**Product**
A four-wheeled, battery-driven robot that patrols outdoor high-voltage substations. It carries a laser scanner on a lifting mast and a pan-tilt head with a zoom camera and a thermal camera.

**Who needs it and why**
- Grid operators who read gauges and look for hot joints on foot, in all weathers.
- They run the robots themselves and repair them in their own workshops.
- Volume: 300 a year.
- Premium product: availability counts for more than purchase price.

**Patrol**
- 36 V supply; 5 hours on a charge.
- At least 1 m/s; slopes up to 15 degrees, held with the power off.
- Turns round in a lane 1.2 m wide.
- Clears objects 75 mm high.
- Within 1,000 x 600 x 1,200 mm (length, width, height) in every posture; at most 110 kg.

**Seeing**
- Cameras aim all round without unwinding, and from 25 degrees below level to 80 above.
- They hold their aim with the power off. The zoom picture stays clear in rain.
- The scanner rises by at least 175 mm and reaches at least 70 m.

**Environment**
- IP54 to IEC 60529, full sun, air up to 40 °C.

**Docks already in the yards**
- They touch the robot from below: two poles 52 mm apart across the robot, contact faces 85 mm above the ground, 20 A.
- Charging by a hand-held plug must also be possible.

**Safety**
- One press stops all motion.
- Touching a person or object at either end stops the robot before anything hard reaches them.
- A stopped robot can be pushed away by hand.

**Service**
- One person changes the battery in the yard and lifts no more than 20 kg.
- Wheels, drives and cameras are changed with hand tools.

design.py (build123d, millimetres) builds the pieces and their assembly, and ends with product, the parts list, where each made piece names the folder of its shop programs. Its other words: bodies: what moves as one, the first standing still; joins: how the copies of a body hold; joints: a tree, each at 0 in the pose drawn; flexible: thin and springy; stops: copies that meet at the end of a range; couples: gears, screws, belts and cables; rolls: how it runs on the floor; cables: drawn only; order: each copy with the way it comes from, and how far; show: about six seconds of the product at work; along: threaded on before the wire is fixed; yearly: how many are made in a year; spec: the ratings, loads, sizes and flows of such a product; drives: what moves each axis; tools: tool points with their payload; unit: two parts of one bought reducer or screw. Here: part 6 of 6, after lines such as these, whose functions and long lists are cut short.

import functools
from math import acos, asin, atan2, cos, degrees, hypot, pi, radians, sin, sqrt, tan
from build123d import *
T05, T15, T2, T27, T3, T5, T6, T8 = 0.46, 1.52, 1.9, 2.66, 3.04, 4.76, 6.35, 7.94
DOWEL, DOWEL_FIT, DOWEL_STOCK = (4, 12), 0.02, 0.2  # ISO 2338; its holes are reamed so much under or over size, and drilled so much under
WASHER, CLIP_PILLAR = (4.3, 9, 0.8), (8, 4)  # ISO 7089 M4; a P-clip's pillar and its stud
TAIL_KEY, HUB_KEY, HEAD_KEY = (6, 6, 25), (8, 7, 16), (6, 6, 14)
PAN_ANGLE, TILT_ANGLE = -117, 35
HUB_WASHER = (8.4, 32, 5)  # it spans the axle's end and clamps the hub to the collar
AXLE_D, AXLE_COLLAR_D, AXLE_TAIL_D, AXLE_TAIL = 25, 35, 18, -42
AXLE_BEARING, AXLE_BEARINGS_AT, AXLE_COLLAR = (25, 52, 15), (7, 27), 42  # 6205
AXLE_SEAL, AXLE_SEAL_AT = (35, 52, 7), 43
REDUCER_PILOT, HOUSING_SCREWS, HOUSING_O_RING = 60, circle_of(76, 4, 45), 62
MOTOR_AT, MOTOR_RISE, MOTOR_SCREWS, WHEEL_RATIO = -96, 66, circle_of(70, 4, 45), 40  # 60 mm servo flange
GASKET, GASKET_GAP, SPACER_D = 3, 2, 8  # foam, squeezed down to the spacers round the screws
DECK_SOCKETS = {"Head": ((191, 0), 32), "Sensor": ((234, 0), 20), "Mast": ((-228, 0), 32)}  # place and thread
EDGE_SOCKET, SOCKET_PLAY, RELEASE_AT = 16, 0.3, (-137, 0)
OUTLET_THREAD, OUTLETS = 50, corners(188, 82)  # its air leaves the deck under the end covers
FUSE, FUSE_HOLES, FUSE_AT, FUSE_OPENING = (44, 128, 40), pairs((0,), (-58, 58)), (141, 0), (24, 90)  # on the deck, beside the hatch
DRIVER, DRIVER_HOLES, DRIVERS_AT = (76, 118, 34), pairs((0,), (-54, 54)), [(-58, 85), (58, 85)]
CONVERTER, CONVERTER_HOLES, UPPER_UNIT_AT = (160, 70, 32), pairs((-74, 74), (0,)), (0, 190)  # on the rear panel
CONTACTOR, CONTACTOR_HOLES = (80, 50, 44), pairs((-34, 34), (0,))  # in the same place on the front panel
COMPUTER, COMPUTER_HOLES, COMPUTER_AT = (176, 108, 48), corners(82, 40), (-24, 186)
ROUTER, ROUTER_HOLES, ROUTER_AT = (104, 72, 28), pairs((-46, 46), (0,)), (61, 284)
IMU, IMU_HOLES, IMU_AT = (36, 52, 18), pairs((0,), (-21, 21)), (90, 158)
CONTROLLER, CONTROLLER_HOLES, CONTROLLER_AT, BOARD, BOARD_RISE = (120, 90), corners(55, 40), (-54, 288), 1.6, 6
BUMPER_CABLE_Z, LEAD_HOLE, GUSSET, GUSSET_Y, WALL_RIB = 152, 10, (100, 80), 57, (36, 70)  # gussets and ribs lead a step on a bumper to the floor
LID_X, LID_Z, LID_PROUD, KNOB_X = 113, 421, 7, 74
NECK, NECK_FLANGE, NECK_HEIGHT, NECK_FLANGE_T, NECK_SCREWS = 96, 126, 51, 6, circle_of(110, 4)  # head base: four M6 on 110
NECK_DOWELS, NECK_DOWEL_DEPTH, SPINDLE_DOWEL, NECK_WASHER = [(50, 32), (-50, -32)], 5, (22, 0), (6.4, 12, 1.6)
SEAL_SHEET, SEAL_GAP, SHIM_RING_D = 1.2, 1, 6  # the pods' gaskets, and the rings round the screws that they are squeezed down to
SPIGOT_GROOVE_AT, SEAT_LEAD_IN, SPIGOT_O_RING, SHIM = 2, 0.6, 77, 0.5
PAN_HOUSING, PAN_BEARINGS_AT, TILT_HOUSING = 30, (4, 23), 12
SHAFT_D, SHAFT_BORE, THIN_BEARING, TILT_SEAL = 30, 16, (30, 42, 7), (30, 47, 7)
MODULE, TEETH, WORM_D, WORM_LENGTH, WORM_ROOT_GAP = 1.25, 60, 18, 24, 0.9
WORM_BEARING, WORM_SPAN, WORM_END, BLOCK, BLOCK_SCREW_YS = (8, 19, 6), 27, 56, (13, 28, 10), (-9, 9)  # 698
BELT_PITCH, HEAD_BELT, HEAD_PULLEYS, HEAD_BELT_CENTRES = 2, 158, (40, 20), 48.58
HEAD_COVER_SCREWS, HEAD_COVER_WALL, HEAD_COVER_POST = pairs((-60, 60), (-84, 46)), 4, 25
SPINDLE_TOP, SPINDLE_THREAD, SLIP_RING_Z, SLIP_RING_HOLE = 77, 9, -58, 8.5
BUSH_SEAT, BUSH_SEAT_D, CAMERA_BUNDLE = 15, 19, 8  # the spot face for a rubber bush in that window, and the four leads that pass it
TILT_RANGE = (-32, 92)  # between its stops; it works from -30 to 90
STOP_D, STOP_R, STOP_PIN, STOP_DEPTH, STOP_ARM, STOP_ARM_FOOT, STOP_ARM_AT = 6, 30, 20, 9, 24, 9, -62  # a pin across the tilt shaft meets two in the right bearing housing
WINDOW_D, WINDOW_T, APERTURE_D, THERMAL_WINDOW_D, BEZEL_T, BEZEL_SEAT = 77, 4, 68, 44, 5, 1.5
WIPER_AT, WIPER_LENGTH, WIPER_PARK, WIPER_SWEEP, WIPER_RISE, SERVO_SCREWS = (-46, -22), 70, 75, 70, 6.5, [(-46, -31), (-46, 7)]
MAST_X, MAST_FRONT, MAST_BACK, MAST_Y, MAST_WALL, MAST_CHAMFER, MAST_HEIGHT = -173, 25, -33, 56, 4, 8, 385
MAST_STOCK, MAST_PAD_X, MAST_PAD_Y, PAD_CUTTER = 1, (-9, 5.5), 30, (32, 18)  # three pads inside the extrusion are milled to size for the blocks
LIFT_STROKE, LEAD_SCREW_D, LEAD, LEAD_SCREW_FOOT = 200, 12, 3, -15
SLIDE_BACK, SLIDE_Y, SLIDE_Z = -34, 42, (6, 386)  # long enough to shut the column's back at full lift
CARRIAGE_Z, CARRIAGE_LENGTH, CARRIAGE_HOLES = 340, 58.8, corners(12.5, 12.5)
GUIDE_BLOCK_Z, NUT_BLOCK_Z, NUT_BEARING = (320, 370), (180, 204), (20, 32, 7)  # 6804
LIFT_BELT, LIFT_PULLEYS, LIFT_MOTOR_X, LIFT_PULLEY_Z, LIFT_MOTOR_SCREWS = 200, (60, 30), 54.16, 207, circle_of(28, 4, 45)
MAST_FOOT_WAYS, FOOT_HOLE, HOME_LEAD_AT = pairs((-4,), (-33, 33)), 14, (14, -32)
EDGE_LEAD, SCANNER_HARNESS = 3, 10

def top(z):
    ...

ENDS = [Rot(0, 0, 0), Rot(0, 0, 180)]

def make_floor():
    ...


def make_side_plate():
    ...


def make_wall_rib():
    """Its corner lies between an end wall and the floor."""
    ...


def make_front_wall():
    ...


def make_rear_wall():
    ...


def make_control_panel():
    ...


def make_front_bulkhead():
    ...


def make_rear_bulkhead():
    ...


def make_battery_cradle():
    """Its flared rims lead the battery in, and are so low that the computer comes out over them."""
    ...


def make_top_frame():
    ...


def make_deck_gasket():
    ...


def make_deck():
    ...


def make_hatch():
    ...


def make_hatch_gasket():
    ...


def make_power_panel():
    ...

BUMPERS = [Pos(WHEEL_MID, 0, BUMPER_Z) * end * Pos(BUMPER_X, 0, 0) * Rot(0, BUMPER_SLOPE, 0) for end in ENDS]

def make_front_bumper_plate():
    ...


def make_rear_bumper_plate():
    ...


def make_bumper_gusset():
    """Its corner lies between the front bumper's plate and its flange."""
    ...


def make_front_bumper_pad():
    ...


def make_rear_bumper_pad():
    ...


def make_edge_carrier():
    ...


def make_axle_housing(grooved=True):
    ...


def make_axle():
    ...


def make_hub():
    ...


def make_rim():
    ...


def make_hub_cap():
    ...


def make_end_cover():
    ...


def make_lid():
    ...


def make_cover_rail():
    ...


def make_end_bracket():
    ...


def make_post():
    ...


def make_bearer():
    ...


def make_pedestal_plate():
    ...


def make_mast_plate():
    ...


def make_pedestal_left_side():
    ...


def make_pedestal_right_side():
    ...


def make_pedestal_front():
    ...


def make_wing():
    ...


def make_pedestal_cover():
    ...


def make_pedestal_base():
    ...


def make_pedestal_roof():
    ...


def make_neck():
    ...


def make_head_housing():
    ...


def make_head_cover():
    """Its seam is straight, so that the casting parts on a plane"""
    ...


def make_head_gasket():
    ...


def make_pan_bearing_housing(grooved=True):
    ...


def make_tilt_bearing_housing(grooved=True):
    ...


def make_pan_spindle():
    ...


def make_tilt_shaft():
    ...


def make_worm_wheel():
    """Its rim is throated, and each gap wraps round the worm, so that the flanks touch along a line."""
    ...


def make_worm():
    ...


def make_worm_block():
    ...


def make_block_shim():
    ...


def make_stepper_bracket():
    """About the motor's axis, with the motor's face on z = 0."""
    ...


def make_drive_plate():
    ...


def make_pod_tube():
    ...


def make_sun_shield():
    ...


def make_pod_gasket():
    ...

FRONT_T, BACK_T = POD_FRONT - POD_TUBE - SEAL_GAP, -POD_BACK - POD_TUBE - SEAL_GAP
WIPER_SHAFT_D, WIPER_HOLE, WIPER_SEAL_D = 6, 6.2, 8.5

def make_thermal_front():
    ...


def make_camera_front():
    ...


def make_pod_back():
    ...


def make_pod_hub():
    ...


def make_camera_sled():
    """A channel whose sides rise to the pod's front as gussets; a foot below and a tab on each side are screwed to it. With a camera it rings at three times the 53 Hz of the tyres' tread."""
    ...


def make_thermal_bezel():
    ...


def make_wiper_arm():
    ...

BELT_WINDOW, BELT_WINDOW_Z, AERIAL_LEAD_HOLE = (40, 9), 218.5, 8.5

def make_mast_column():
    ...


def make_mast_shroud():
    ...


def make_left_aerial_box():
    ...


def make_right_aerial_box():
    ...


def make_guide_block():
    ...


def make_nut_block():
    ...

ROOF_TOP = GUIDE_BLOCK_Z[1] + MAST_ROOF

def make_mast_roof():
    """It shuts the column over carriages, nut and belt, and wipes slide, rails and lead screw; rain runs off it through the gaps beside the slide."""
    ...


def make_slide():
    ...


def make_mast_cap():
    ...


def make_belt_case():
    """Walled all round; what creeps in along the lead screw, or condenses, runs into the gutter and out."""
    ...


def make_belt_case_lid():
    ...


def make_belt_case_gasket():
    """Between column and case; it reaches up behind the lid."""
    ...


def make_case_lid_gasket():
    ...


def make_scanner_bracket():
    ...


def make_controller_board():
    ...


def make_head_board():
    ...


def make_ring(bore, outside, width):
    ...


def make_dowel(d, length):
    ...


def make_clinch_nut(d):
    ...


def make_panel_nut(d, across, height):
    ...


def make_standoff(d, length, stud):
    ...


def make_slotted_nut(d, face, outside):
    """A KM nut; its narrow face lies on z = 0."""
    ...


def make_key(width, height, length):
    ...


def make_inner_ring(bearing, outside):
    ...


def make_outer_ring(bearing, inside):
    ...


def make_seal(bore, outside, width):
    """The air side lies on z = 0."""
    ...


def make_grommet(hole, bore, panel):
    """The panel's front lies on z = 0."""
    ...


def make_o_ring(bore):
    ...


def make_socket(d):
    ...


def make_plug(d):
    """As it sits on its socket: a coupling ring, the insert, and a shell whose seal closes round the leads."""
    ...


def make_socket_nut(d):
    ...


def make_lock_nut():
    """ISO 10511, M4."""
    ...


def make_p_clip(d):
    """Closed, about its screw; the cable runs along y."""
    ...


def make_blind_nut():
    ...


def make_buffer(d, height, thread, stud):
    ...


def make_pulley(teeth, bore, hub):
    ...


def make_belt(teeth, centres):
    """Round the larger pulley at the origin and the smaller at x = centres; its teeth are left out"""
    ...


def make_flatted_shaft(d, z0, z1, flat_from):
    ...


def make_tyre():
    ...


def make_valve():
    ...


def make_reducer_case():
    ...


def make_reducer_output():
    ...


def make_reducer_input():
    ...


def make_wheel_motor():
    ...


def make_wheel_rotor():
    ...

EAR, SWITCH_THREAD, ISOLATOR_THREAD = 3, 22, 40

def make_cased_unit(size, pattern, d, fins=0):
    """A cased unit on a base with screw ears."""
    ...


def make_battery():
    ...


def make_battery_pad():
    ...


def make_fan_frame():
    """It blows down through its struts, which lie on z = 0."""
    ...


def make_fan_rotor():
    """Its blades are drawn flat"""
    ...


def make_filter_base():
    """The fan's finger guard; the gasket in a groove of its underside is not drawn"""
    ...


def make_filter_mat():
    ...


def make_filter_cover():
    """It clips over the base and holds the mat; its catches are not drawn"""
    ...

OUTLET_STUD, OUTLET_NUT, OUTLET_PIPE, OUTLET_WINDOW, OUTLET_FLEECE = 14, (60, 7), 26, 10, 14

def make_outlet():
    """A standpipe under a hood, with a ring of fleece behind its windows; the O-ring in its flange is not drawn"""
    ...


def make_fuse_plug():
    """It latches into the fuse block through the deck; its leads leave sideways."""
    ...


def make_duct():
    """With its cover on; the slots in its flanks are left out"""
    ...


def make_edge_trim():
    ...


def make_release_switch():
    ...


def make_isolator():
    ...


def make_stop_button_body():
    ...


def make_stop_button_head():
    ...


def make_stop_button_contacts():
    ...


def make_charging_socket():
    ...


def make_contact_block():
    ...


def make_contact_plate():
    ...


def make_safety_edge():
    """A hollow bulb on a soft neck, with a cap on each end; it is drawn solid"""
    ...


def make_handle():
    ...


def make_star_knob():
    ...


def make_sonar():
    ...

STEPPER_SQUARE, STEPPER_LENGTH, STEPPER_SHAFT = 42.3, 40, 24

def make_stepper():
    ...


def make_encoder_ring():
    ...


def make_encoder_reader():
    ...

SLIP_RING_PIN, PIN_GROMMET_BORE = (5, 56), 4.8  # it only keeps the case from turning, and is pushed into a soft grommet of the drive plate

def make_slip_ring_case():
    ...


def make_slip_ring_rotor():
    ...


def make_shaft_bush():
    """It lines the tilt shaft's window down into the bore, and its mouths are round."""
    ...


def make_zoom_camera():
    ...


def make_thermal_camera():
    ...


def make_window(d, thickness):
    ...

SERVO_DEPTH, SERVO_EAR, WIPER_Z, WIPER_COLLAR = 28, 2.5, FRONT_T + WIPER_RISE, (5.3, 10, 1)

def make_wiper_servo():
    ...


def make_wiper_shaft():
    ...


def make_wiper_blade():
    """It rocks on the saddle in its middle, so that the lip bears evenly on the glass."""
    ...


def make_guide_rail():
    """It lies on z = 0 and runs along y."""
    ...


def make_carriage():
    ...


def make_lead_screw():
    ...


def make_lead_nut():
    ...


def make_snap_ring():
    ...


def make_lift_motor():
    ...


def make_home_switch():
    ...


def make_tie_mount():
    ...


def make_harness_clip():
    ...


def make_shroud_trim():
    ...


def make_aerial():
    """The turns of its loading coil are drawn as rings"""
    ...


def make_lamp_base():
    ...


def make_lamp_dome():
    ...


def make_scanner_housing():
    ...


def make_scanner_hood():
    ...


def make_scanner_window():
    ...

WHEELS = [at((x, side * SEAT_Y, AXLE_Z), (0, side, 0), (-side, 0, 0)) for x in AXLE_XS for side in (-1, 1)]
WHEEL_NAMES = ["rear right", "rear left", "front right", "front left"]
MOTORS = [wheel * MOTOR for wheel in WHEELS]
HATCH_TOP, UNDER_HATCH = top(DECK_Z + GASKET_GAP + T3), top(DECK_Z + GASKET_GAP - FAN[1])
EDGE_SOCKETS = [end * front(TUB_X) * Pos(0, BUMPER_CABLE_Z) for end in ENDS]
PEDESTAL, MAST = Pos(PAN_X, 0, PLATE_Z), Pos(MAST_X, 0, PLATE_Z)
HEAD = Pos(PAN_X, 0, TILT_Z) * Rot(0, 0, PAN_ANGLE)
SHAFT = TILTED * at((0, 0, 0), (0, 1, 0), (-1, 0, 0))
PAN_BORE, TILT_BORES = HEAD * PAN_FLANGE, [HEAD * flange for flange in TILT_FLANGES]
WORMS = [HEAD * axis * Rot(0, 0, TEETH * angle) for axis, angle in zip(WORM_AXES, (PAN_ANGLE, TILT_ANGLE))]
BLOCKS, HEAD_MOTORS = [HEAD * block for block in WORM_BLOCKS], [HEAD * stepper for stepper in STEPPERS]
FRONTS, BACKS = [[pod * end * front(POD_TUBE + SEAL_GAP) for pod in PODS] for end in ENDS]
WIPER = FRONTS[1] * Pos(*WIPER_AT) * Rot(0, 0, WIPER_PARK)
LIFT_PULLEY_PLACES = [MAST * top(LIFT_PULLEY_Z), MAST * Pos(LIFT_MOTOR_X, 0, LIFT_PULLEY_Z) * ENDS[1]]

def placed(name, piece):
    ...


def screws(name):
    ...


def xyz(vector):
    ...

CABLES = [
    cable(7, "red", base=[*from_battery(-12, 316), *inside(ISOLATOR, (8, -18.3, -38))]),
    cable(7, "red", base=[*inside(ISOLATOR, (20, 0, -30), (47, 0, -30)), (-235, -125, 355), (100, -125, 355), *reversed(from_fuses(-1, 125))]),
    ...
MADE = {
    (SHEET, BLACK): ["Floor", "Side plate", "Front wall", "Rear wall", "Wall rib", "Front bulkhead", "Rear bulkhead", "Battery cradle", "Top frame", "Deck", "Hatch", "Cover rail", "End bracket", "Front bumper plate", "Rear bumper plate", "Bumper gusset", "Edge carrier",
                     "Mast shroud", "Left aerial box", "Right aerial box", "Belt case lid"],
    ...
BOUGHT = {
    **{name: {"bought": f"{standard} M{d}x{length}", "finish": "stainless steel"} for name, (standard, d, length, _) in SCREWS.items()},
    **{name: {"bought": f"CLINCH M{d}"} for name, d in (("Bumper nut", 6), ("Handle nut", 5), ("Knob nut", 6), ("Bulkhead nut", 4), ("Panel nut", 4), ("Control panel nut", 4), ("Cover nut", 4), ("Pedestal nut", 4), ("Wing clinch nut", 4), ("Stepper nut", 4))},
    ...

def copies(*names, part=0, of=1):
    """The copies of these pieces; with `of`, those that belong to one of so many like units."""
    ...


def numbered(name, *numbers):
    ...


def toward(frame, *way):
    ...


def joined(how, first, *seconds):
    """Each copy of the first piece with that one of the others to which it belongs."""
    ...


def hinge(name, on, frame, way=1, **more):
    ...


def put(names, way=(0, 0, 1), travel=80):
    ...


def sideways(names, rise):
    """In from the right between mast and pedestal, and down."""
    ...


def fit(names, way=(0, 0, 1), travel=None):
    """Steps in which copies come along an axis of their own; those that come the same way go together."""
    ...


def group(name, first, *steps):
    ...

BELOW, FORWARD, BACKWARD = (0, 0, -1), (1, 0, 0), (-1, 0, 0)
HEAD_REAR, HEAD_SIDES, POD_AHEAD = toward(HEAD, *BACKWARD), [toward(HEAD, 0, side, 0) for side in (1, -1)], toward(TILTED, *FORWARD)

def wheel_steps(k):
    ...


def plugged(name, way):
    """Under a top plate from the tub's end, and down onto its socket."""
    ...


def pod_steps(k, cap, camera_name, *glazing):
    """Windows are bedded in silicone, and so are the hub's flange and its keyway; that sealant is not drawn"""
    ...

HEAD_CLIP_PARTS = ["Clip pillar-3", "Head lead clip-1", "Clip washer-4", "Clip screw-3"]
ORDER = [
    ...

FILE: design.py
    group("drive plate", copies("Drive plate"), *fit(copies("Slip ring grommet", "Block shim")), *[put([f"@{unit} {k}"], toward(HEAD, *FORWARD)) for unit in ("worm", "stepper") for k in (1, 2)], *fit(copies("Block screw", "Stepper bracket screw")),
          {"put": copies("Head belt"), "in_place": "threaded"}, *fit(copies("Head cover standoff", "Head board standoff"))),
    *pod_steps(0, "Thermal front", "Thermal camera", *fit(copies("Thermal bezel")), *fit(copies("Thermal window"))),
    *pod_steps(1, "Camera front", "Zoom camera", *fit(copies("Camera window")), *fit(copies("Wiper O-ring"), BELOW), *fit(copies("Wiper servo", "Wiper shaft"), BELOW), *fit(copies("Servo screw")), *fit(copies("Wiper blade")), *fit(copies("Wiper arm")), *fit(copies("Wiper collar")), *fit(copies("Wiper washer")), *fit(copies("Wiper screw"))),
    group("neck", copies("Neck"), put(copies("Spindle dowel"))),
    group("head", copies("Head housing"), *fit(copies("Housing dowel")), put(["@tilt shaft"], HEAD_SIDES[0], 220), *[put([f"@tilt bearing {k + 1}"], side) for k, side in enumerate(HEAD_SIDES)], put(["@pan unit"], BELOW, 120), *fit(copies("Flange screw")),
          *[{"put": [copy], "path": [toward(HEAD, 0, 14, 0), toward(HEAD, -80, 0, 0)]} for copy in HEAD_CLIP_PARTS],
          *fit(copies("Slip ring standoff"), travel=60), put(["@drive plate"], HEAD_REAR), *fit(copies("Drive plate screw")), *fit(copies("Head board")), *fit(copies("Head board screw")),
          put(copies("Head gasket"), HEAD_REAR), put(copies("Head cover"), HEAD_REAR), *fit(copies("Head cover screw")), put(["@neck"], BELOW), *fit(copies("Spindle screw"), travel=55), *fit(numbered("Head key", 3, 4)),
          *[put([f"@pod {k + 1}"], side) for k, side in enumerate(HEAD_SIDES)], *fit(copies("Pod set screw"), travel=110), *fit(copies("Pod gasket")), *fit(copies("Pod spacer")),
          *[put([f"@pod front {k}"], POD_AHEAD, 150) for k in (1, 2)], *fit(copies("Pod back")), *fit(copies("Pod front screw", "Pod back screw"), travel=34)),

    put(["@head"]), *[{"put": [copy], "path": [[0, 0, 18], xyz((4 * x, 4 * y, 0))]} for name in ("Neck washer", "Neck screw") for copy, (x, y) in zip(copies(name), NECK_SCREWS)],
    plugged("Head", 1), plugged("Sensor", 1),

    *fit(copies("End cover"), FORWARD, 240), *fit(copies("Cover screw")), *fit(copies("Handle")), *fit(copies("Handle screw"), travel=30),
    sideways(copies("Lid"), 50), *fit(copies("Star knob")),
    *[step for k, end in enumerate(("Front", "Rear")) for step in (
        group(f"bumper {k + 1}", copies(f"{end} bumper plate"), put(numbered("Edge carrier", k + 1) + copies("Bumper gusset") * (end == "Front"), toward(BUMPERS[k], 0.2, 0, -1)), *fit(copies(f"{end} bumper pad")), *fit(numbered("Safety edge", k + 1), FORWARD),
              *fit(copies("Edge screw", part=k, of=2))), put([f"@bumper {k + 1}"], toward(ENDS[k], *FORWARD)))],
    *fit(copies("Bumper screw")), *[{"put": [plug], "path": [toward(socket, 0, 0, 12), [0, 0, -60]]} for plug, socket in zip(copies("Edge plug"), EDGE_SOCKETS)],
    *[step for k in range(4) for step in wheel_steps(k)],
]

BODIES = {
    "base": [],
    **{f"{name} wheel": copies("Reducer output", "Axle bearing inner ring", "Axle spacer", "Axle", "Axle nut", "Reducer key", "Hub key", "Hub", "Hub washer", "Hub screw", "Rim", "Tyre", "Tyre valve", "Wheel bolt", "Hub cap", part=k, of=4)
       for k, name in enumerate(WHEEL_NAMES)},
    **{f"{name} motor": copies("Wheel rotor", "Reducer input", part=k, of=4) for k, name in enumerate(WHEEL_NAMES)},
    "lift": copies("Slide", "Guide rail", "Guide rail screw", "Top stop", "Mast cap", "Mast cap screw", "Lead screw", "Lead screw bolt", "Scanner bracket", "Scanner bracket screw", "Scanner housing", "Scanner hood", "Scanner window", "Scanner screw")
    + numbered("Clip pillar", 1, 2) + numbered("Lead clip", 2, 3) + numbered("Clip washer", 2, 3) + numbered("Clip screw", 1, 2),
    "lift nut": copies("Lead nut", "Nut bearing inner ring", "Snap ring", "Nut pulley") + numbered("Lift pulley screw", 1),
    "lift motor": copies("Lift motor shaft", "Lift motor pulley") + numbered("Lift pulley screw", 2),
    "head": copies("Head housing", "Pan bearing housing", "Tilt bearing housing", "Head O-ring", "Pan seal", "Tilt seal", "Head bearing outer ring", "Flange screw", "Encoder reader", "Reader screw", "Slip ring case", "Slip ring standoff", "Slip ring grommet",
                   "Tilt stop pin", "Housing dowel", "Drive plate", "Drive plate screw", "Worm block", "Block dowel", "Block shim", "Worm bearing outer ring", "Block screw", "Stepper", "Stepper screw", "Stepper bracket", "Stepper nut", "Stepper bracket screw", "Head belt",
                   "Head board", "Head board standoff", "Head board screw", "Head gasket", "Head cover", "Head cover standoff", "Head cover screw") + HEAD_CLIP_PARTS,
    **{f"{axis} worm": copies("Worm", "Worm bearing inner ring", "Worm pulley", part=k, of=2) + numbered("Head pulley screw", k + 1) for k, axis in enumerate(("pan", "tilt"))},
    **{f"{axis} motor": copies("Stepper shaft", "Stepper pulley", part=k, of=2) + numbered("Head pulley screw", k + 3) for k, axis in enumerate(("pan", "tilt"))},
    "pods": copies("Tilt shaft", "Tilt shaft pin", "Tilt shaft bush", "Tilt shim", "Pod spacer", "Wiper O-ring", "Pod tube", "Pod hub", "Pod hub screw", "Pod set screw", "Sun shield", "Pod gasket", "Thermal front", "Camera front", "Pod back", "Pod front screw", "Pod back screw", "Camera sled", "Sled screw",
                   "Thermal camera", "Zoom camera", "Camera screw", "Thermal bezel", "Thermal window", "Camera window", "Wiper servo", "Servo screw")
    + numbered("Head bearing inner ring", 3, 4) + numbered("Head key", 2, 3, 4) + ["Worm wheel-2", "Encoder ring-2"],
    "wiper": copies("Wiper shaft", "Wiper arm", "Wiper blade", "Wiper collar", "Wiper washer", "Wiper screw"),
    "fan": copies("Fan rotor"),
}

JOINS = [
    *[join for name in ("Side plate", "Front wall", "Rear wall", "Wall rib", "Front bulkhead", "Rear bulkhead", "Battery cradle") for join in joined("weld", name, "Floor")],
    *joined("weld", "Wall rib", "Front wall", "Rear wall"),
    *[join for name in ("Side plate", "Front wall", "Rear wall") for join in joined("weld", name, "Top frame")],
    *[[wall, side, "weld"] for wall in copies("Front wall", "Rear wall", "Front bulkhead", "Rear bulkhead") for side in copies("Side plate")],
    *[[plate, wall, "weld"] for plate in copies("Pedestal base", "Pedestal roof", "Pedestal front") for wall in copies("Pedestal left side", "Pedestal right side")],
    *[[plate, "Pedestal front-1", "weld"] for plate in copies("Pedestal base", "Pedestal roof", "Wing")], *joined("weld", "Wing", "Pedestal left side", "Pedestal right side"),
    *joined("weld", "Edge carrier", "Front bumper plate", "Rear bumper plate"), *joined("weld", "Bumper gusset", "Front bumper plate"),
    *joined("glue", "Safety edge", "Edge carrier"), *joined("glue", "Front bumper pad", "Front bumper plate"), *joined("glue", "Rear bumper pad", "Rear bumper plate"),
    *joined("glue", "Battery pad", "Hatch"), *joined("glue", "Shroud trim", "Mast shroud"), *joined("glue", "Lid spacer", "Cover rail"), *joined("glue", "Sun shield", "Pod tube"), *joined("glue", "Wiper blade", "Wiper arm"),
    *[[name, side, "glue"] for names in (copies("Cable duct"), numbered("Harness clip", 1, 2)) for name, side in zip(names, numbered("Side plate", 2, 1))],
    *[[clip, "Cable duct-2", "glue"] for clip in copies("Harness clip")[2:]], *joined("glue", "Edge trim", "Control panel"), *joined("glue", "Mast roof", "Guide block"), *joined("glue", "Head gasket", "Head housing"),
    *joined("glue", "Thermal bezel", "Thermal front"), *joined("glue", "Thermal window", "Thermal bezel"), *joined("glue", "Camera window", "Camera front"),
    *joined("press", "Bumper nut", "Front wall", "Rear wall"), *joined("press", "Handle nut", "Cover rail"), *joined("press", "Knob nut", "Cover rail"), *joined("press", "Bulkhead nut", "Front bulkhead"),
    *joined("press", "Panel nut", "Power panel"), *joined("press", "Hatch nut", "Deck"), *joined("press", "Cover nut", "End bracket"), *joined("press", "Stepper nut", "Stepper bracket"),
    *joined("press", "Control panel nut", "Control panel"), *joined("press", "Pedestal nut", "Pedestal right side", "Pedestal left side"), *joined("press", "Wing clinch nut", "Wing"),
    *joined("press", "Pedestal dowel", "Pedestal plate"), *joined("press", "Neck dowel", "Pedestal roof"), *joined("press", "Spindle dowel", "Neck"), *joined("press", "Housing dowel", "Head housing"),
    *joined("press", "Block dowel", "Worm block"), *joined("press", "Tilt shaft pin", "Tilt shaft"), *[[pin, "Tilt bearing housing-2", "press"] for pin in copies("Tilt stop pin")],
    *joined("glue", "Ultrasonic sensor", "Pedestal front"), *joined("glue", "Encoder ring", "Pan spindle", "Tilt shaft"),
    *joined("glue", "Slip ring rotor", "Pan spindle"),  # with silicone, so that it can be drawn out again
    *joined("press", "Axle bearing outer ring", "Axle housing"), *joined("press", "Axle seal", "Axle housing"), *joined("press", "Hub cap", "Rim"), *joined("press", "Aerial bush", "Mast column"),
    *joined("press", "Slip ring standoff", "Slip ring grommet"), *joined("press", "Tilt shaft bush", "Tilt shaft"),
    *joined("press", "Tyre", "Rim"),  # air drives the beads onto their seats
    *joined("press", "Tyre valve", "Rim"), *joined("press", "Mast grommet", "Mast column"), *joined("press", "Foot grommet", "Mast plate"), *joined("press", "Slip ring grommet", "Drive plate"),  # these are rubber, and button into their holes
    *joined("press", "Pan seal", "Pan bearing housing"), *joined("press", "Tilt seal", "Tilt bearing housing"),  # lip seals are 0.2 over the size that is drawn
    *[[f"Head bearing outer ring-{k + 1}", housing, "press"] for k, housing in enumerate(2 * copies("Pan bearing housing") + copies("Tilt bearing housing"))],
    *joined("press", "Worm bearing outer ring", "Worm block"), *joined("press", "Worm bearing inner ring", "Worm"), *joined("press", "Nut bearing outer ring", "Nut block"), *joined("press", "Nut bearing inner ring", "Lead nut"),
    *joined("snap", "Snap ring", "Lead nut"),
    *joined("glue", "Lamp dome", "Lamp base"), *joined("glue", "Contact plate", "Contact block"), *joined("glue", "Air outlet fleece", "Air outlet"),  # these come joined as sold
]

if __name__ == "__main__":
    assembly = Compound(children=[
        *placed("Floor", make_floor()),  # Floor
        *placed("Side plate", make_side_plate()),  # Side plate
        *placed("Front wall", make_front_wall()),  # Front wall
        *placed("Rear wall", make_rear_wall()),  # Rear wall
        *placed("Wall rib", make_wall_rib()),  # Wall rib
        *placed("Front bulkhead", make_front_bulkhead()),  # Front bulkhead
        *placed("Rear bulkhead", make_rear_bulkhead()),  # Rear bulkhead
        *placed("Battery cradle", make_battery_cradle()),  # Battery cradle
        *placed("Top frame", make_top_frame()),  # Top frame
        *placed("Bumper nut", make_clinch_nut(6)),  # Bumper nut
        *placed("Bulkhead nut", make_clinch_nut(4)),  # Bulkhead nut
        *placed("Cable duct", make_duct()),  # Cable duct
        *placed("Harness clip", make_harness_clip()),  # Harness clip
        *placed("Edge socket", make_socket(EDGE_SOCKET)),  # Edge socket
        *placed("Edge socket nut", make_socket_nut(EDGE_SOCKET)),  # Edge socket nut
        *placed("Edge plug", make_plug(EDGE_SOCKET)),  # Edge plug
        *placed("Isolator", make_isolator()),  # Isolator
        *placed("Isolator nut", make_panel_nut(ISOLATOR_THREAD, 46, 5)),  # Isolator nut
        *placed("Stop button body", make_stop_button_body()),  # Stop button body
        *placed("Stop button head", make_stop_button_head()),  # Stop button head
        *placed("Stop button nut", make_ring(SWITCH_THREAD, 29, 6)),  # Stop button nut
        *placed("Stop button contacts", make_stop_button_contacts()),  # Stop button contacts
        *placed("Charging socket", make_charging_socket()),  # Charging socket
        *placed("Contact block", make_contact_block()),  # Contact block
        *placed("Contact plate", make_contact_plate()),  # Contact plate
        *placed("Reducer case", make_reducer_case()),  # Reducer case
        *placed("Reducer output", make_reducer_output()),  # Reducer output
        *placed("Reducer input", make_reducer_input()),  # Reducer input
        *placed("Wheel motor", make_wheel_motor()),  # Wheel motor
        *placed("Wheel rotor", make_wheel_rotor()),  # Wheel rotor
        *placed("Axle housing", make_axle_housing()),  # Axle housing
        *placed("Axle housing O-ring", make_o_ring(HOUSING_O_RING)),  # Axle housing O-ring
        *placed("Axle bearing outer ring", make_outer_ring(AXLE_BEARING, 34.2)),  # Axle bearing outer ring
        *placed("Axle bearing inner ring", make_inner_ring(AXLE_BEARING, 33.6)),  # Axle bearing inner ring
        *placed("Axle spacer", make_ring(AXLE_D + 0.1, 32, 5)),  # Axle spacer
        *placed("Axle seal", make_seal(*AXLE_SEAL)),  # Axle seal
        *placed("Axle", make_axle()),  # Axle
        *placed("Axle nut", make_slotted_nut(AXLE_D, 32, 38)),  # Axle nut
        *placed("Reducer key", make_key(*TAIL_KEY)),  # Reducer key
        *placed("Hub key", make_key(*HUB_KEY)),  # Hub key
        *placed("Hub", make_hub()),  # Hub
        *placed("Hub washer", make_ring(*HUB_WASHER)),  # Hub washer
        *placed("Rim", make_rim()),  # Rim
        *placed("Tyre", make_tyre()),  # Tyre
        *placed("Tyre valve", make_valve()),  # Tyre valve
        *placed("Hub cap", make_hub_cap()),  # Hub cap
        *placed("Power panel", make_power_panel()),  # Power panel
        *placed("Panel nut", make_clinch_nut(4)),  # Panel nut
        *placed("Wheel driver", make_cased_unit(DRIVER, DRIVER_HOLES, 4, 7)),  # Wheel driver
        *placed("Converter", make_cased_unit(CONVERTER, CONVERTER_HOLES, 4, 12)),  # Converter
        *placed("Control panel", make_control_panel()),  # Control panel
        *placed("Control panel nut", make_clinch_nut(4)),  # Control panel nut
        *placed("Edge trim", make_edge_trim()),  # Edge trim
        *placed("Computer", make_cased_unit(COMPUTER, COMPUTER_HOLES, 4, 14)),  # Computer
        *placed("Router", make_cased_unit(ROUTER, ROUTER_HOLES, 4)),  # Router
        *placed("Contactor", make_cased_unit(CONTACTOR, CONTACTOR_HOLES, 4)),  # Contactor
        *placed("Fuse block", make_cased_unit(FUSE, FUSE_HOLES, 4)),  # Fuse block
        *placed("Fuse block plug", make_fuse_plug()),  # Fuse block plug
        *placed("Inertial unit", make_cased_unit(IMU, IMU_HOLES, 3)),  # Inertial unit
        *placed("Controller standoff", make_standoff(3, BOARD_RISE, 6)),  # Controller standoff
        *placed("Controller board", make_controller_board()),  # Controller board
        *placed("Battery", make_battery()),  # Battery
        *placed("Battery pad", make_battery_pad()),  # Battery pad
        *placed("Deck spacer", make_ring(5.3, SPACER_D, GASKET_GAP)),  # Deck spacer
        *placed("Deck gasket", make_deck_gasket()),  # Deck gasket
        *placed("Deck", make_deck()),  # Deck
        *placed("Head socket", make_socket(DECK_SOCKETS["Head"][1])),  # Head socket
        *placed("Head socket nut", make_socket_nut(DECK_SOCKETS["Head"][1])),  # Head socket nut
        *placed("Head plug", make_plug(DECK_SOCKETS["Head"][1])),  # Head plug
        *placed("Sensor socket", make_socket(DECK_SOCKETS["Sensor"][1])),  # Sensor socket
        *placed("Sensor socket nut", make_socket_nut(DECK_SOCKETS["Sensor"][1])),  # Sensor socket nut
        *placed("Sensor plug", make_plug(DECK_SOCKETS["Sensor"][1])),  # Sensor plug
        *placed("Mast socket", make_socket(DECK_SOCKETS["Mast"][1])),  # Mast socket
        *placed("Mast socket nut", make_socket_nut(DECK_SOCKETS["Mast"][1])),  # Mast socket nut
        *placed("Mast plug", make_plug(DECK_SOCKETS["Mast"][1])),  # Mast plug
        *placed("Release switch", make_release_switch()),  # Release switch
        *placed("Release switch nut", make_ring(SWITCH_THREAD, 29, 6)),  # Release switch nut
        *placed("Release switch contacts", make_stop_button_contacts()),  # Release switch contacts
        *placed("Air outlet", make_outlet()),  # Air outlet
        *placed("Air outlet fleece", make_ring(OUTLET_THREAD - 12, OUTLET_THREAD - 6, OUTLET_FLEECE)),  # Air outlet fleece
        *placed("Air outlet nut", make_panel_nut(OUTLET_THREAD, *OUTLET_NUT)),  # Air outlet nut
        *placed("Hatch nut", make_blind_nut()),  # Hatch nut
        *placed("Hatch spacer", make_ring(4.3, SPACER_D, GASKET_GAP)),  # Hatch spacer
        *placed("Hatch gasket", make_hatch_gasket()),  # Hatch gasket
        *placed("Hatch", make_hatch()),  # Hatch
        *placed("Fan frame", make_fan_frame()),  # Fan frame
        *placed("Fan rotor", make_fan_rotor()),  # Fan rotor
        *placed("Fan nut", make_lock_nut()),  # Fan nut
        *placed("Filter base", make_filter_base()),  # Filter base
        *placed("Filter mat", make_filter_mat()),  # Filter mat
        *placed("Filter cover", make_filter_cover()),  # Filter cover
        *placed("Post", make_post()),  # Post
        *placed("Bearer", make_bearer()),  # Bearer
        *placed("Cover rail", make_cover_rail()),  # Cover rail
        *placed("Handle nut", make_clinch_nut(5)),  # Handle nut
        *placed("Knob nut", make_clinch_nut(6)),  # Knob nut
        *placed("Lid spacer", make_ring(6.6, 18, LID_PROUD)),  # Lid spacer
        *placed("End bracket", make_end_bracket()),  # End bracket
        *placed("Cover nut", make_clinch_nut(4)),  # Cover nut
        *placed("End cover", make_end_cover()),  # End cover
        *placed("Handle", make_handle()),  # Handle
        *placed("Lid", make_lid()),  # Lid
        *placed("Star knob", make_star_knob()),  # Star knob
        *placed("Front bumper plate", make_front_bumper_plate()),  # Front bumper plate
        *placed("Rear bumper plate", make_rear_bumper_plate()),  # Rear bumper plate
        *placed("Bumper gusset", make_bumper_gusset()),  # Bumper gusset
        *placed("Front bumper pad", make_front_bumper_pad()),  # Front bumper pad
        *placed("Rear bumper pad", make_rear_bumper_pad()),  # Rear bumper pad
        *placed("Edge carrier", make_edge_carrier()),  # Edge carrier
        *placed("Safety edge", make_safety_edge()),  # Safety edge
        *placed("Pedestal plate", make_pedestal_plate()),  # Pedestal plate
        *placed("Pedestal dowel", make_dowel(*DOWEL)),  # Pedestal dowel
        *placed("Pedestal base", make_pedestal_base()),  # Pedestal base
        *placed("Pedestal left side", make_pedestal_left_side()),  # Pedestal left side
        *placed("Pedestal right side", make_pedestal_right_side()),  # Pedestal right side
        *placed("Pedestal front", make_pedestal_front()),  # Pedestal front
        *placed("Pedestal roof", make_pedestal_roof()),  # Pedestal roof
        *placed("Wing", make_wing()),  # Wing
        *placed("Pedestal nut", make_clinch_nut(4)),  # Pedestal nut
        *placed("Wing clinch nut", make_clinch_nut(4)),  # Wing clinch nut
        *placed("Pedestal cover", make_pedestal_cover()),  # Pedestal cover
        *placed("Ultrasonic sensor", make_sonar()),  # Ultrasonic sensor
        *placed("Neck", make_neck()),  # Neck
        *placed("Neck dowel", make_dowel(*DOWEL)),  # Neck dowel
        *placed("Neck washer", make_ring(*NECK_WASHER)),  # Neck washer
        *placed("Spindle dowel", make_dowel(*DOWEL)),  # Spindle dowel
        *placed("Pan spindle", make_pan_spindle()),  # Pan spindle
        *placed("Pan seal", make_seal(*AXLE_SEAL)),  # Pan seal
        *placed("Pan bearing housing", make_pan_bearing_housing()),  # Pan bearing housing
        *placed("Pan spacer", make_ring(SHAFT_D + 0.1, 34, PAN_BEARINGS_AT[1] - PAN_BEARINGS_AT[0] - THIN_BEARING[2])),  # Pan spacer
        *placed("Tilt seal", make_seal(*TILT_SEAL)),  # Tilt seal
        *placed("Tilt bearing housing", make_tilt_bearing_housing()),  # Tilt bearing housing
        *placed("Tilt stop pin", make_dowel(STOP_D, STOP_PIN)),  # Tilt stop pin
        *placed("Head O-ring", make_o_ring(SPIGOT_O_RING)),  # Head O-ring
        *placed("Tilt shim", make_ring(SHAFT_D + 0.1, 42, SHIM)),  # Tilt shim
        *placed("Head bearing outer ring", make_outer_ring(THIN_BEARING, 34.8)),  # Head bearing outer ring
        *placed("Head bearing inner ring", make_inner_ring(THIN_BEARING, 34.2)),  # Head bearing inner ring
        *placed("Encoder ring", make_encoder_ring()),  # Encoder ring
        *placed("Encoder reader", make_encoder_reader()),  # Encoder reader
        *placed("Head key", make_key(*HEAD_KEY)),  # Head key
        *placed("Worm wheel", make_worm_wheel()),  # Worm wheel
        *placed("Spindle nut", make_slotted_nut(SHAFT_D, 38, 45)),  # Spindle nut
        *placed("Slip ring rotor", make_slip_ring_rotor()),  # Slip ring rotor
        *placed("Slip ring case", make_slip_ring_case()),  # Slip ring case
        *placed("Slip ring standoff", make_buffer(*SLIP_RING_PIN, 3, 6)),  # Slip ring standoff
        *placed("Slip ring grommet", make_grommet(SLIP_RING_HOLE, PIN_GROMMET_BORE, T5)),  # Slip ring grommet
        *placed("Head housing", make_head_housing()),  # Head housing
        *placed("Housing dowel", make_dowel(*DOWEL)),  # Housing dowel
        *placed("Tilt shaft", make_tilt_shaft()),  # Tilt shaft
        *placed("Tilt shaft pin", make_dowel(STOP_D, STOP_ARM)),  # Tilt shaft pin
        *placed("Tilt shaft bush", make_shaft_bush()),  # Tilt shaft bush
        *placed("Head lead clip", make_p_clip(CAMERA_BUNDLE)),  # Head lead clip
        *placed("Drive plate", make_drive_plate()),  # Drive plate
        *placed("Worm", make_worm()),  # Worm
        *placed("Worm block", make_worm_block()),  # Worm block
        *placed("Block dowel", make_dowel(*DOWEL)),  # Block dowel
        *placed("Block shim", make_block_shim()),  # Block shim
        *placed("Worm bearing outer ring", make_outer_ring(WORM_BEARING, 12.1)),  # Worm bearing outer ring
        *placed("Worm bearing inner ring", make_inner_ring(WORM_BEARING, 11.5)),  # Worm bearing inner ring
        *placed("Worm pulley", make_pulley(HEAD_PULLEYS[0], WORM_BEARING[0], 18)),  # Worm pulley
        *placed("Stepper bracket", make_stepper_bracket()),  # Stepper bracket
        *placed("Stepper nut", make_clinch_nut(4)),  # Stepper nut
        *placed("Stepper", make_stepper()),  # Stepper
        *placed("Stepper shaft", make_flatted_shaft(5, -20, STEPPER_SHAFT, 4)),  # Stepper shaft
        *placed("Stepper pulley", make_pulley(HEAD_PULLEYS[1], 5, 16)),  # Stepper pulley
        *placed("Head belt", make_belt(HEAD_PULLEYS, HEAD_BELT_CENTRES)),  # Head belt
        *placed("Head board standoff", make_standoff(3, BOARD_RISE, 6)),  # Head board standoff
        *placed("Head board", make_head_board()),  # Head board
        *placed("Head cover standoff", make_standoff(4, HEAD_COVER_POST, 8)),  # Head cover standoff
        *placed("Head gasket", make_head_gasket()),  # Head gasket
        *placed("Head cover", make_head_cover()),  # Head cover
        *placed("Pod tube", make_pod_tube()),  # Pod tube
        *placed("Pod hub", make_pod_hub()),  # Pod hub
        *placed("Sun shield", make_sun_shield()),  # Sun shield
        *placed("Pod gasket", make_pod_gasket()),  # Pod gasket
        *placed("Pod spacer", make_ring(4.1, SHIM_RING_D, SEAL_GAP)),  # Pod spacer
        *placed("Thermal front", make_thermal_front()),  # Thermal front
        *placed("Camera front", make_camera_front()),  # Camera front
        *placed("Pod back", make_pod_back()),  # Pod back
        *placed("Camera sled", make_camera_sled()),  # Camera sled
        *placed("Thermal camera", make_thermal_camera()),  # Thermal camera
        *placed("Zoom camera", make_zoom_camera()),  # Zoom camera
        *placed("Thermal bezel", make_thermal_bezel()),  # Thermal bezel
        *placed("Thermal window", make_window(THERMAL_WINDOW_D, 3)),  # Thermal window
        *placed("Camera window", make_window(WINDOW_D, WINDOW_T)),  # Camera window
        *placed("Wiper servo", make_wiper_servo()),  # Wiper servo
        *placed("Wiper shaft", make_wiper_shaft()),  # Wiper shaft
        *placed("Wiper O-ring", make_o_ring(WIPER_SHAFT_D - 0.2)),  # Wiper O-ring
        *placed("Wiper arm", make_wiper_arm()),  # Wiper arm
        *placed("Wiper blade", make_wiper_blade()),  # Wiper blade
        *placed("Wiper collar", make_ring(*WIPER_COLLAR)),  # Wiper collar
        *placed("Wiper washer", make_ring(3.2, 7, 0.5)),  # Wiper washer
        *placed("Mast plate", make_mast_plate()),  # Mast plate
        *placed("Foot grommet", make_grommet(FOOT_HOLE, 10, T8)),  # Foot grommet
        *placed("Mast column", make_mast_column()),  # Mast column
        *placed("Tie mount", make_tie_mount()),  # Tie mount
        *placed("Mast grommet", make_grommet(LEAD_HOLE, 6, MAST_WALL + MAST_STOCK)),  # Mast grommet
        *placed("Aerial bush", make_ring(5, AERIAL_LEAD_HOLE + 0.2, 6)),  # Aerial bush
        *placed("Lead clip", make_p_clip(SCANNER_HARNESS)),  # Lead clip
        *placed("Clip pillar", make_standoff(4, *CLIP_PILLAR)),  # Clip pillar
        *placed("Clip washer", make_ring(*WASHER)),  # Clip washer
        *placed("Clip nut", make_lock_nut()),  # Clip nut
        *placed("Nut block", make_nut_block()),  # Nut block
        *placed("Nut bearing outer ring", make_outer_ring(NUT_BEARING, 24.4)),  # Nut bearing outer ring
        *placed("Nut bearing inner ring", make_inner_ring(NUT_BEARING, 23.8)),  # Nut bearing inner ring
        *placed("Lead nut", make_lead_nut()),  # Lead nut
        *placed("Snap ring", make_snap_ring()),  # Snap ring
        *placed("Nut pulley", make_pulley(LIFT_PULLEYS[0], NUT_BEARING[0], 30)),  # Nut pulley
        *placed("Lift motor pulley", make_pulley(LIFT_PULLEYS[1], 8, 16)),  # Lift motor pulley
        *placed("Lift belt", make_belt(LIFT_PULLEYS, LIFT_MOTOR_X)),  # Lift belt
        *placed("Belt case", make_belt_case()),  # Belt case
        *placed("Belt case gasket", make_belt_case_gasket()),  # Belt case gasket
        *placed("Belt case spacer", make_ring(4.1, SHIM_RING_D, SEAL_GAP)),  # Belt case spacer
        *placed("Case lid gasket", make_case_lid_gasket()),  # Case lid gasket
        *placed("Case lid spacer", make_ring(3.1, SHIM_RING_D, SEAL_GAP)),  # Case lid spacer
        *placed("Belt case lid", make_belt_case_lid()),  # Belt case lid
        *placed("Lift motor", make_lift_motor()),  # Lift motor
        *placed("Lift motor shaft", make_flatted_shaft(8, -20, 22, 5)),  # Lift motor shaft
        *placed("Guide block", make_guide_block()),  # Guide block
        *placed("Mast roof", make_mast_roof()),  # Mast roof
        *placed("Carriage", make_carriage()),  # Carriage
        *placed("Guide rail", make_guide_rail()),  # Guide rail
        *placed("Slide", make_slide()),  # Slide
        *placed("Top stop", make_buffer(8, 8, 4, 6)),  # Top stop
        *placed("Bottom stop", make_buffer(10, SLIDE_Z[1] - ROOF_TOP, 4, 8)),  # Bottom stop
        *placed("Home switch", make_home_switch()),  # Home switch
        *placed("Lead screw", make_lead_screw()),  # Lead screw
        *placed("Mast cap", make_mast_cap()),  # Mast cap
        *placed("Scanner bracket", make_scanner_bracket()),  # Scanner bracket
        *placed("Scanner housing", make_scanner_housing()),  # Scanner housing
        *placed("Scanner hood", make_scanner_hood()),  # Scanner hood
        *placed("Scanner window", make_scanner_window()),  # Scanner window
        *placed("Mast shroud", make_mast_shroud()),  # Mast shroud
        *placed("Shroud trim", make_shroud_trim()),  # Shroud trim
        *placed("Lamp base", make_lamp_base()),  # Lamp base
        *placed("Lamp dome", make_lamp_dome()),  # Lamp dome
        *placed("Lamp nut", make_panel_nut(SWITCH_THREAD, 27, 4)),  # Lamp nut
        *placed("Left aerial box", make_left_aerial_box()),  # Left aerial box
        *placed("Right aerial box", make_right_aerial_box()),  # Right aerial box
        *placed("Aerial", make_aerial()),  # Aerial
        *placed("Aerial nut", make_panel_nut(12, 15, 2.5)),  # Aerial nut
        *screws("Socket screw"),  # Socket screw
        *screws("Contact screw"),  # Contact screw
        *screws("Motor screw"),  # Motor screw
        *screws("Housing screw"),  # Housing screw
        *screws("Hub screw"),  # Hub screw
        *screws("Wheel bolt"),  # Wheel bolt
        *screws("Converter screw"),  # Converter screw
        *screws("Contactor screw"),  # Contactor screw
        *screws("Fuse block screw"),  # Fuse block screw
        *screws("Driver screw"),  # Driver screw
        *screws("Panel screw"),  # Panel screw
        *screws("Control panel screw"),  # Control panel screw
        *screws("Bulkhead screw"),  # Bulkhead screw
        *screws("Inertial unit screw"),  # Inertial unit screw
        *screws("Controller screw"),  # Controller screw
        *screws("Post screw"),  # Post screw
        *screws("Deck screw"),  # Deck screw
        *screws("Hatch screw"),  # Hatch screw
        *screws("Fan screw"),  # Fan screw
        *screws("Rail screw"),  # Rail screw
        *screws("End bracket screw"),  # End bracket screw
        *screws("Plate screw"),  # Plate screw
        *screws("Handle screw"),  # Handle screw
        *screws("Cover screw"),  # Cover screw
        *screws("Bumper screw"),  # Bumper screw
        *screws("Edge screw"),  # Edge screw
        *screws("Pedestal screw"),  # Pedestal screw
        *screws("Pedestal cover screw"),  # Pedestal cover screw
        *screws("Neck screw"),  # Neck screw
        *screws("Spindle screw"),  # Spindle screw
        *screws("Flange screw"),  # Flange screw
        *screws("Reader screw"),  # Reader screw
        *screws("Stepper screw"),  # Stepper screw
        *screws("Head pulley screw"),  # Head pulley screw
        *screws("Block screw"),  # Block screw
        *screws("Stepper bracket screw"),  # Stepper bracket screw
        *screws("Drive plate screw"),  # Drive plate screw
        *screws("Head board screw"),  # Head board screw
        *screws("Head cover screw"),  # Head cover screw
        *screws("Pod hub screw"),  # Pod hub screw
        *screws("Pod set screw"),  # Pod set screw
        *screws("Camera screw"),  # Camera screw
        *screws("Sled screw"),  # Sled screw
        *screws("Servo screw"),  # Servo screw
        *screws("Wiper screw"),  # Wiper screw
        *screws("Pod front screw"),  # Pod front screw
        *screws("Pod back screw"),  # Pod back screw
        *screws("Column screw"),  # Column screw
        *screws("Mast screw"),  # Mast screw
        *screws("Lift pulley screw"),  # Lift pulley screw
        *screws("Lift motor screw"),  # Lift motor screw
        *screws("Belt case screw"),  # Belt case screw
        *screws("Case lid screw"),  # Case lid screw
        *screws("Guide rail screw"),  # Guide rail screw
        *screws("Carriage screw"),  # Carriage screw
        *screws("Home switch screw"),  # Home switch screw
        *screws("Mast cap screw"),  # Mast cap screw
        *screws("Lead screw bolt"),  # Lead screw bolt
        *screws("Scanner bracket screw"),  # Scanner bracket screw
        *screws("Scanner screw"),  # Scanner screw
        *screws("Column clip screw"),  # Column clip screw
        *screws("Clip screw"),  # Clip screw
        *screws("Shroud screw"),  # Shroud screw
        *screws("Aerial box screw"),  # Aerial box screw
    ])

product = {
    "name": "Four-wheeled substation inspection robot",
    "yearly": 300,
    "pieces": {name: {"folder": name.lower().replace(" ", "_"), "material": material, "finish": finish} | ({"flexible": True} if name == "Wiper arm" else {}) for (material, finish), names in MADE.items() for name in names} | BOUGHT,
    "bodies": BODIES,
    "joins": JOINS,

    "joints": [
        *[hinge(f"{name} wheel", "base", wheel) for name, wheel in zip(WHEEL_NAMES, WHEELS)],
        *[hinge(f"{name} motor", "base", motor) for name, motor in zip(WHEEL_NAMES, MOTORS)],
        {"name": "lift", "type": "slide", "on": "base", "moves": "lift", "at": xyz((MAST * top(CARRIAGE_Z)).position), "axis": [0, 0, 1], "range": [0, LIFT_STROKE]},
        hinge("lift nut", "base", LIFT_PULLEY_PLACES[0]),
        hinge("lift motor", "base", LIFT_PULLEY_PLACES[1]),
        hinge("pan", "base", PAN_BORE, moves="head"),
        hinge("tilt", "head", SHAFT, -1, moves="pods", range=[end - TILT_ANGLE for end in TILT_RANGE]),
        *[hinge(f"{axis} worm", "head", worm) for axis, worm in zip(("pan", "tilt"), WORMS)],
        *[hinge(f"{axis} motor", "head", motor) for axis, motor in zip(("pan", "tilt"), HEAD_MOTORS)],
        hinge("wiper", "pods", WIPER, -1, range=[0, WIPER_SWEEP]),
        hinge("fan", "base", UNDER_HATCH),
    ],
    "stops": [
        {"joint": "lift", "at": 0, "between": ["Mast cap-1", "Bottom stop-1"]},
        {"joint": "lift", "at": LIFT_STROKE, "between": ["Top stop-1", "Carriage-2"]},
        *[{"joint": "tilt", "at": end - TILT_ANGLE, "between": ["Tilt shaft pin-1", pin]} for end, pin in zip(TILT_RANGE, copies("Tilt stop pin"))],
    ],
    "couples": [
        *[{"follows": f"{name} motor", "drive": f"{name} wheel", "ratio": WHEEL_RATIO, "between": copies("Reducer input", "Reducer output", part=k, of=4), "unit": True} for k, name in enumerate(WHEEL_NAMES)],
        {"follows": "lift nut", "drive": "lift", "ratio": -360 / LEAD, "between": copies("Lead nut", "Lead screw"), "unit": True},
        {"follows": "lift motor", "drive": "lift nut", "between": copies("Lift motor pulley", "Nut pulley"), "belt": "Lift belt-1"},
        *[{"follows": f"{axis} worm", "drive": axis, "ratio": TEETH, "between": copies("Worm", "Worm wheel", part=k, of=2)} for k, axis in enumerate(("pan", "tilt"))],
        *[{"follows": f"{axis} motor", "drive": f"{axis} worm", "between": copies("Stepper pulley", "Worm pulley", part=k, of=2), "belt": f"Head belt-{k + 1}"} for k, axis in enumerate(("pan", "tilt"))],
    ],
    "drives": [
        *[{"joint": f"{name} wheel", "by": copies("Wheel motor", "Wheel rotor", part=k, of=4), "rated": 20, "peak": 50, "speed": 396, "brake": True} for k, name in enumerate(WHEEL_NAMES)],
        {"joint": "lift", "by": copies("Lift motor", "Lift motor shaft"), "rated": 150, "peak": 200, "speed": 25},
        {"joint": "pan", "by": ["Stepper-1", "Stepper shaft-1"], "rated": 6, "peak": 10, "speed": 60},
        {"joint": "tilt", "by": ["Stepper-2", "Stepper shaft-2"], "rated": 7, "peak": 10, "speed": 30},
        {"joint": "wiper", "by": copies("Wiper servo", "Wiper shaft"), "rated": 0.1, "peak": 0.2, "speed": 120},
    ],
    "tools": [{"on": "Camera front-1", "at": xyz((FRONTS[1] * top(FRONT_T)).position), "payload_kg": 1}],
    "rolls": {"along": [1, 0, 0], "wheels": [[f"{name} wheel", f"Tyre-{k + 1}"] for k, name in enumerate(WHEEL_NAMES)]},
    "cables": CABLES,
    "order": ORDER,
    "show": [
        {"move": {"roll": 500, "pan": -PAN_ANGLE, "tilt": -TILT_ANGLE}, "seconds": 2},
        {"move": {"lift": 150, "pan": 60, "tilt": 25}, "seconds": 2},
        {"move": {"wiper": WIPER_SWEEP}, "seconds": 0.6},
        {"move": {"wiper": 0}, "seconds": 0.6},
        {"move": {"roll": 0, "lift": 0, "pan": 0, "tilt": 0}, "seconds": 1.8},
    ],
    "spec": {"grams": 90000, "volts": 36, "run_hours": 5, "ip": 54, "size": [900, 500, 940]},
}
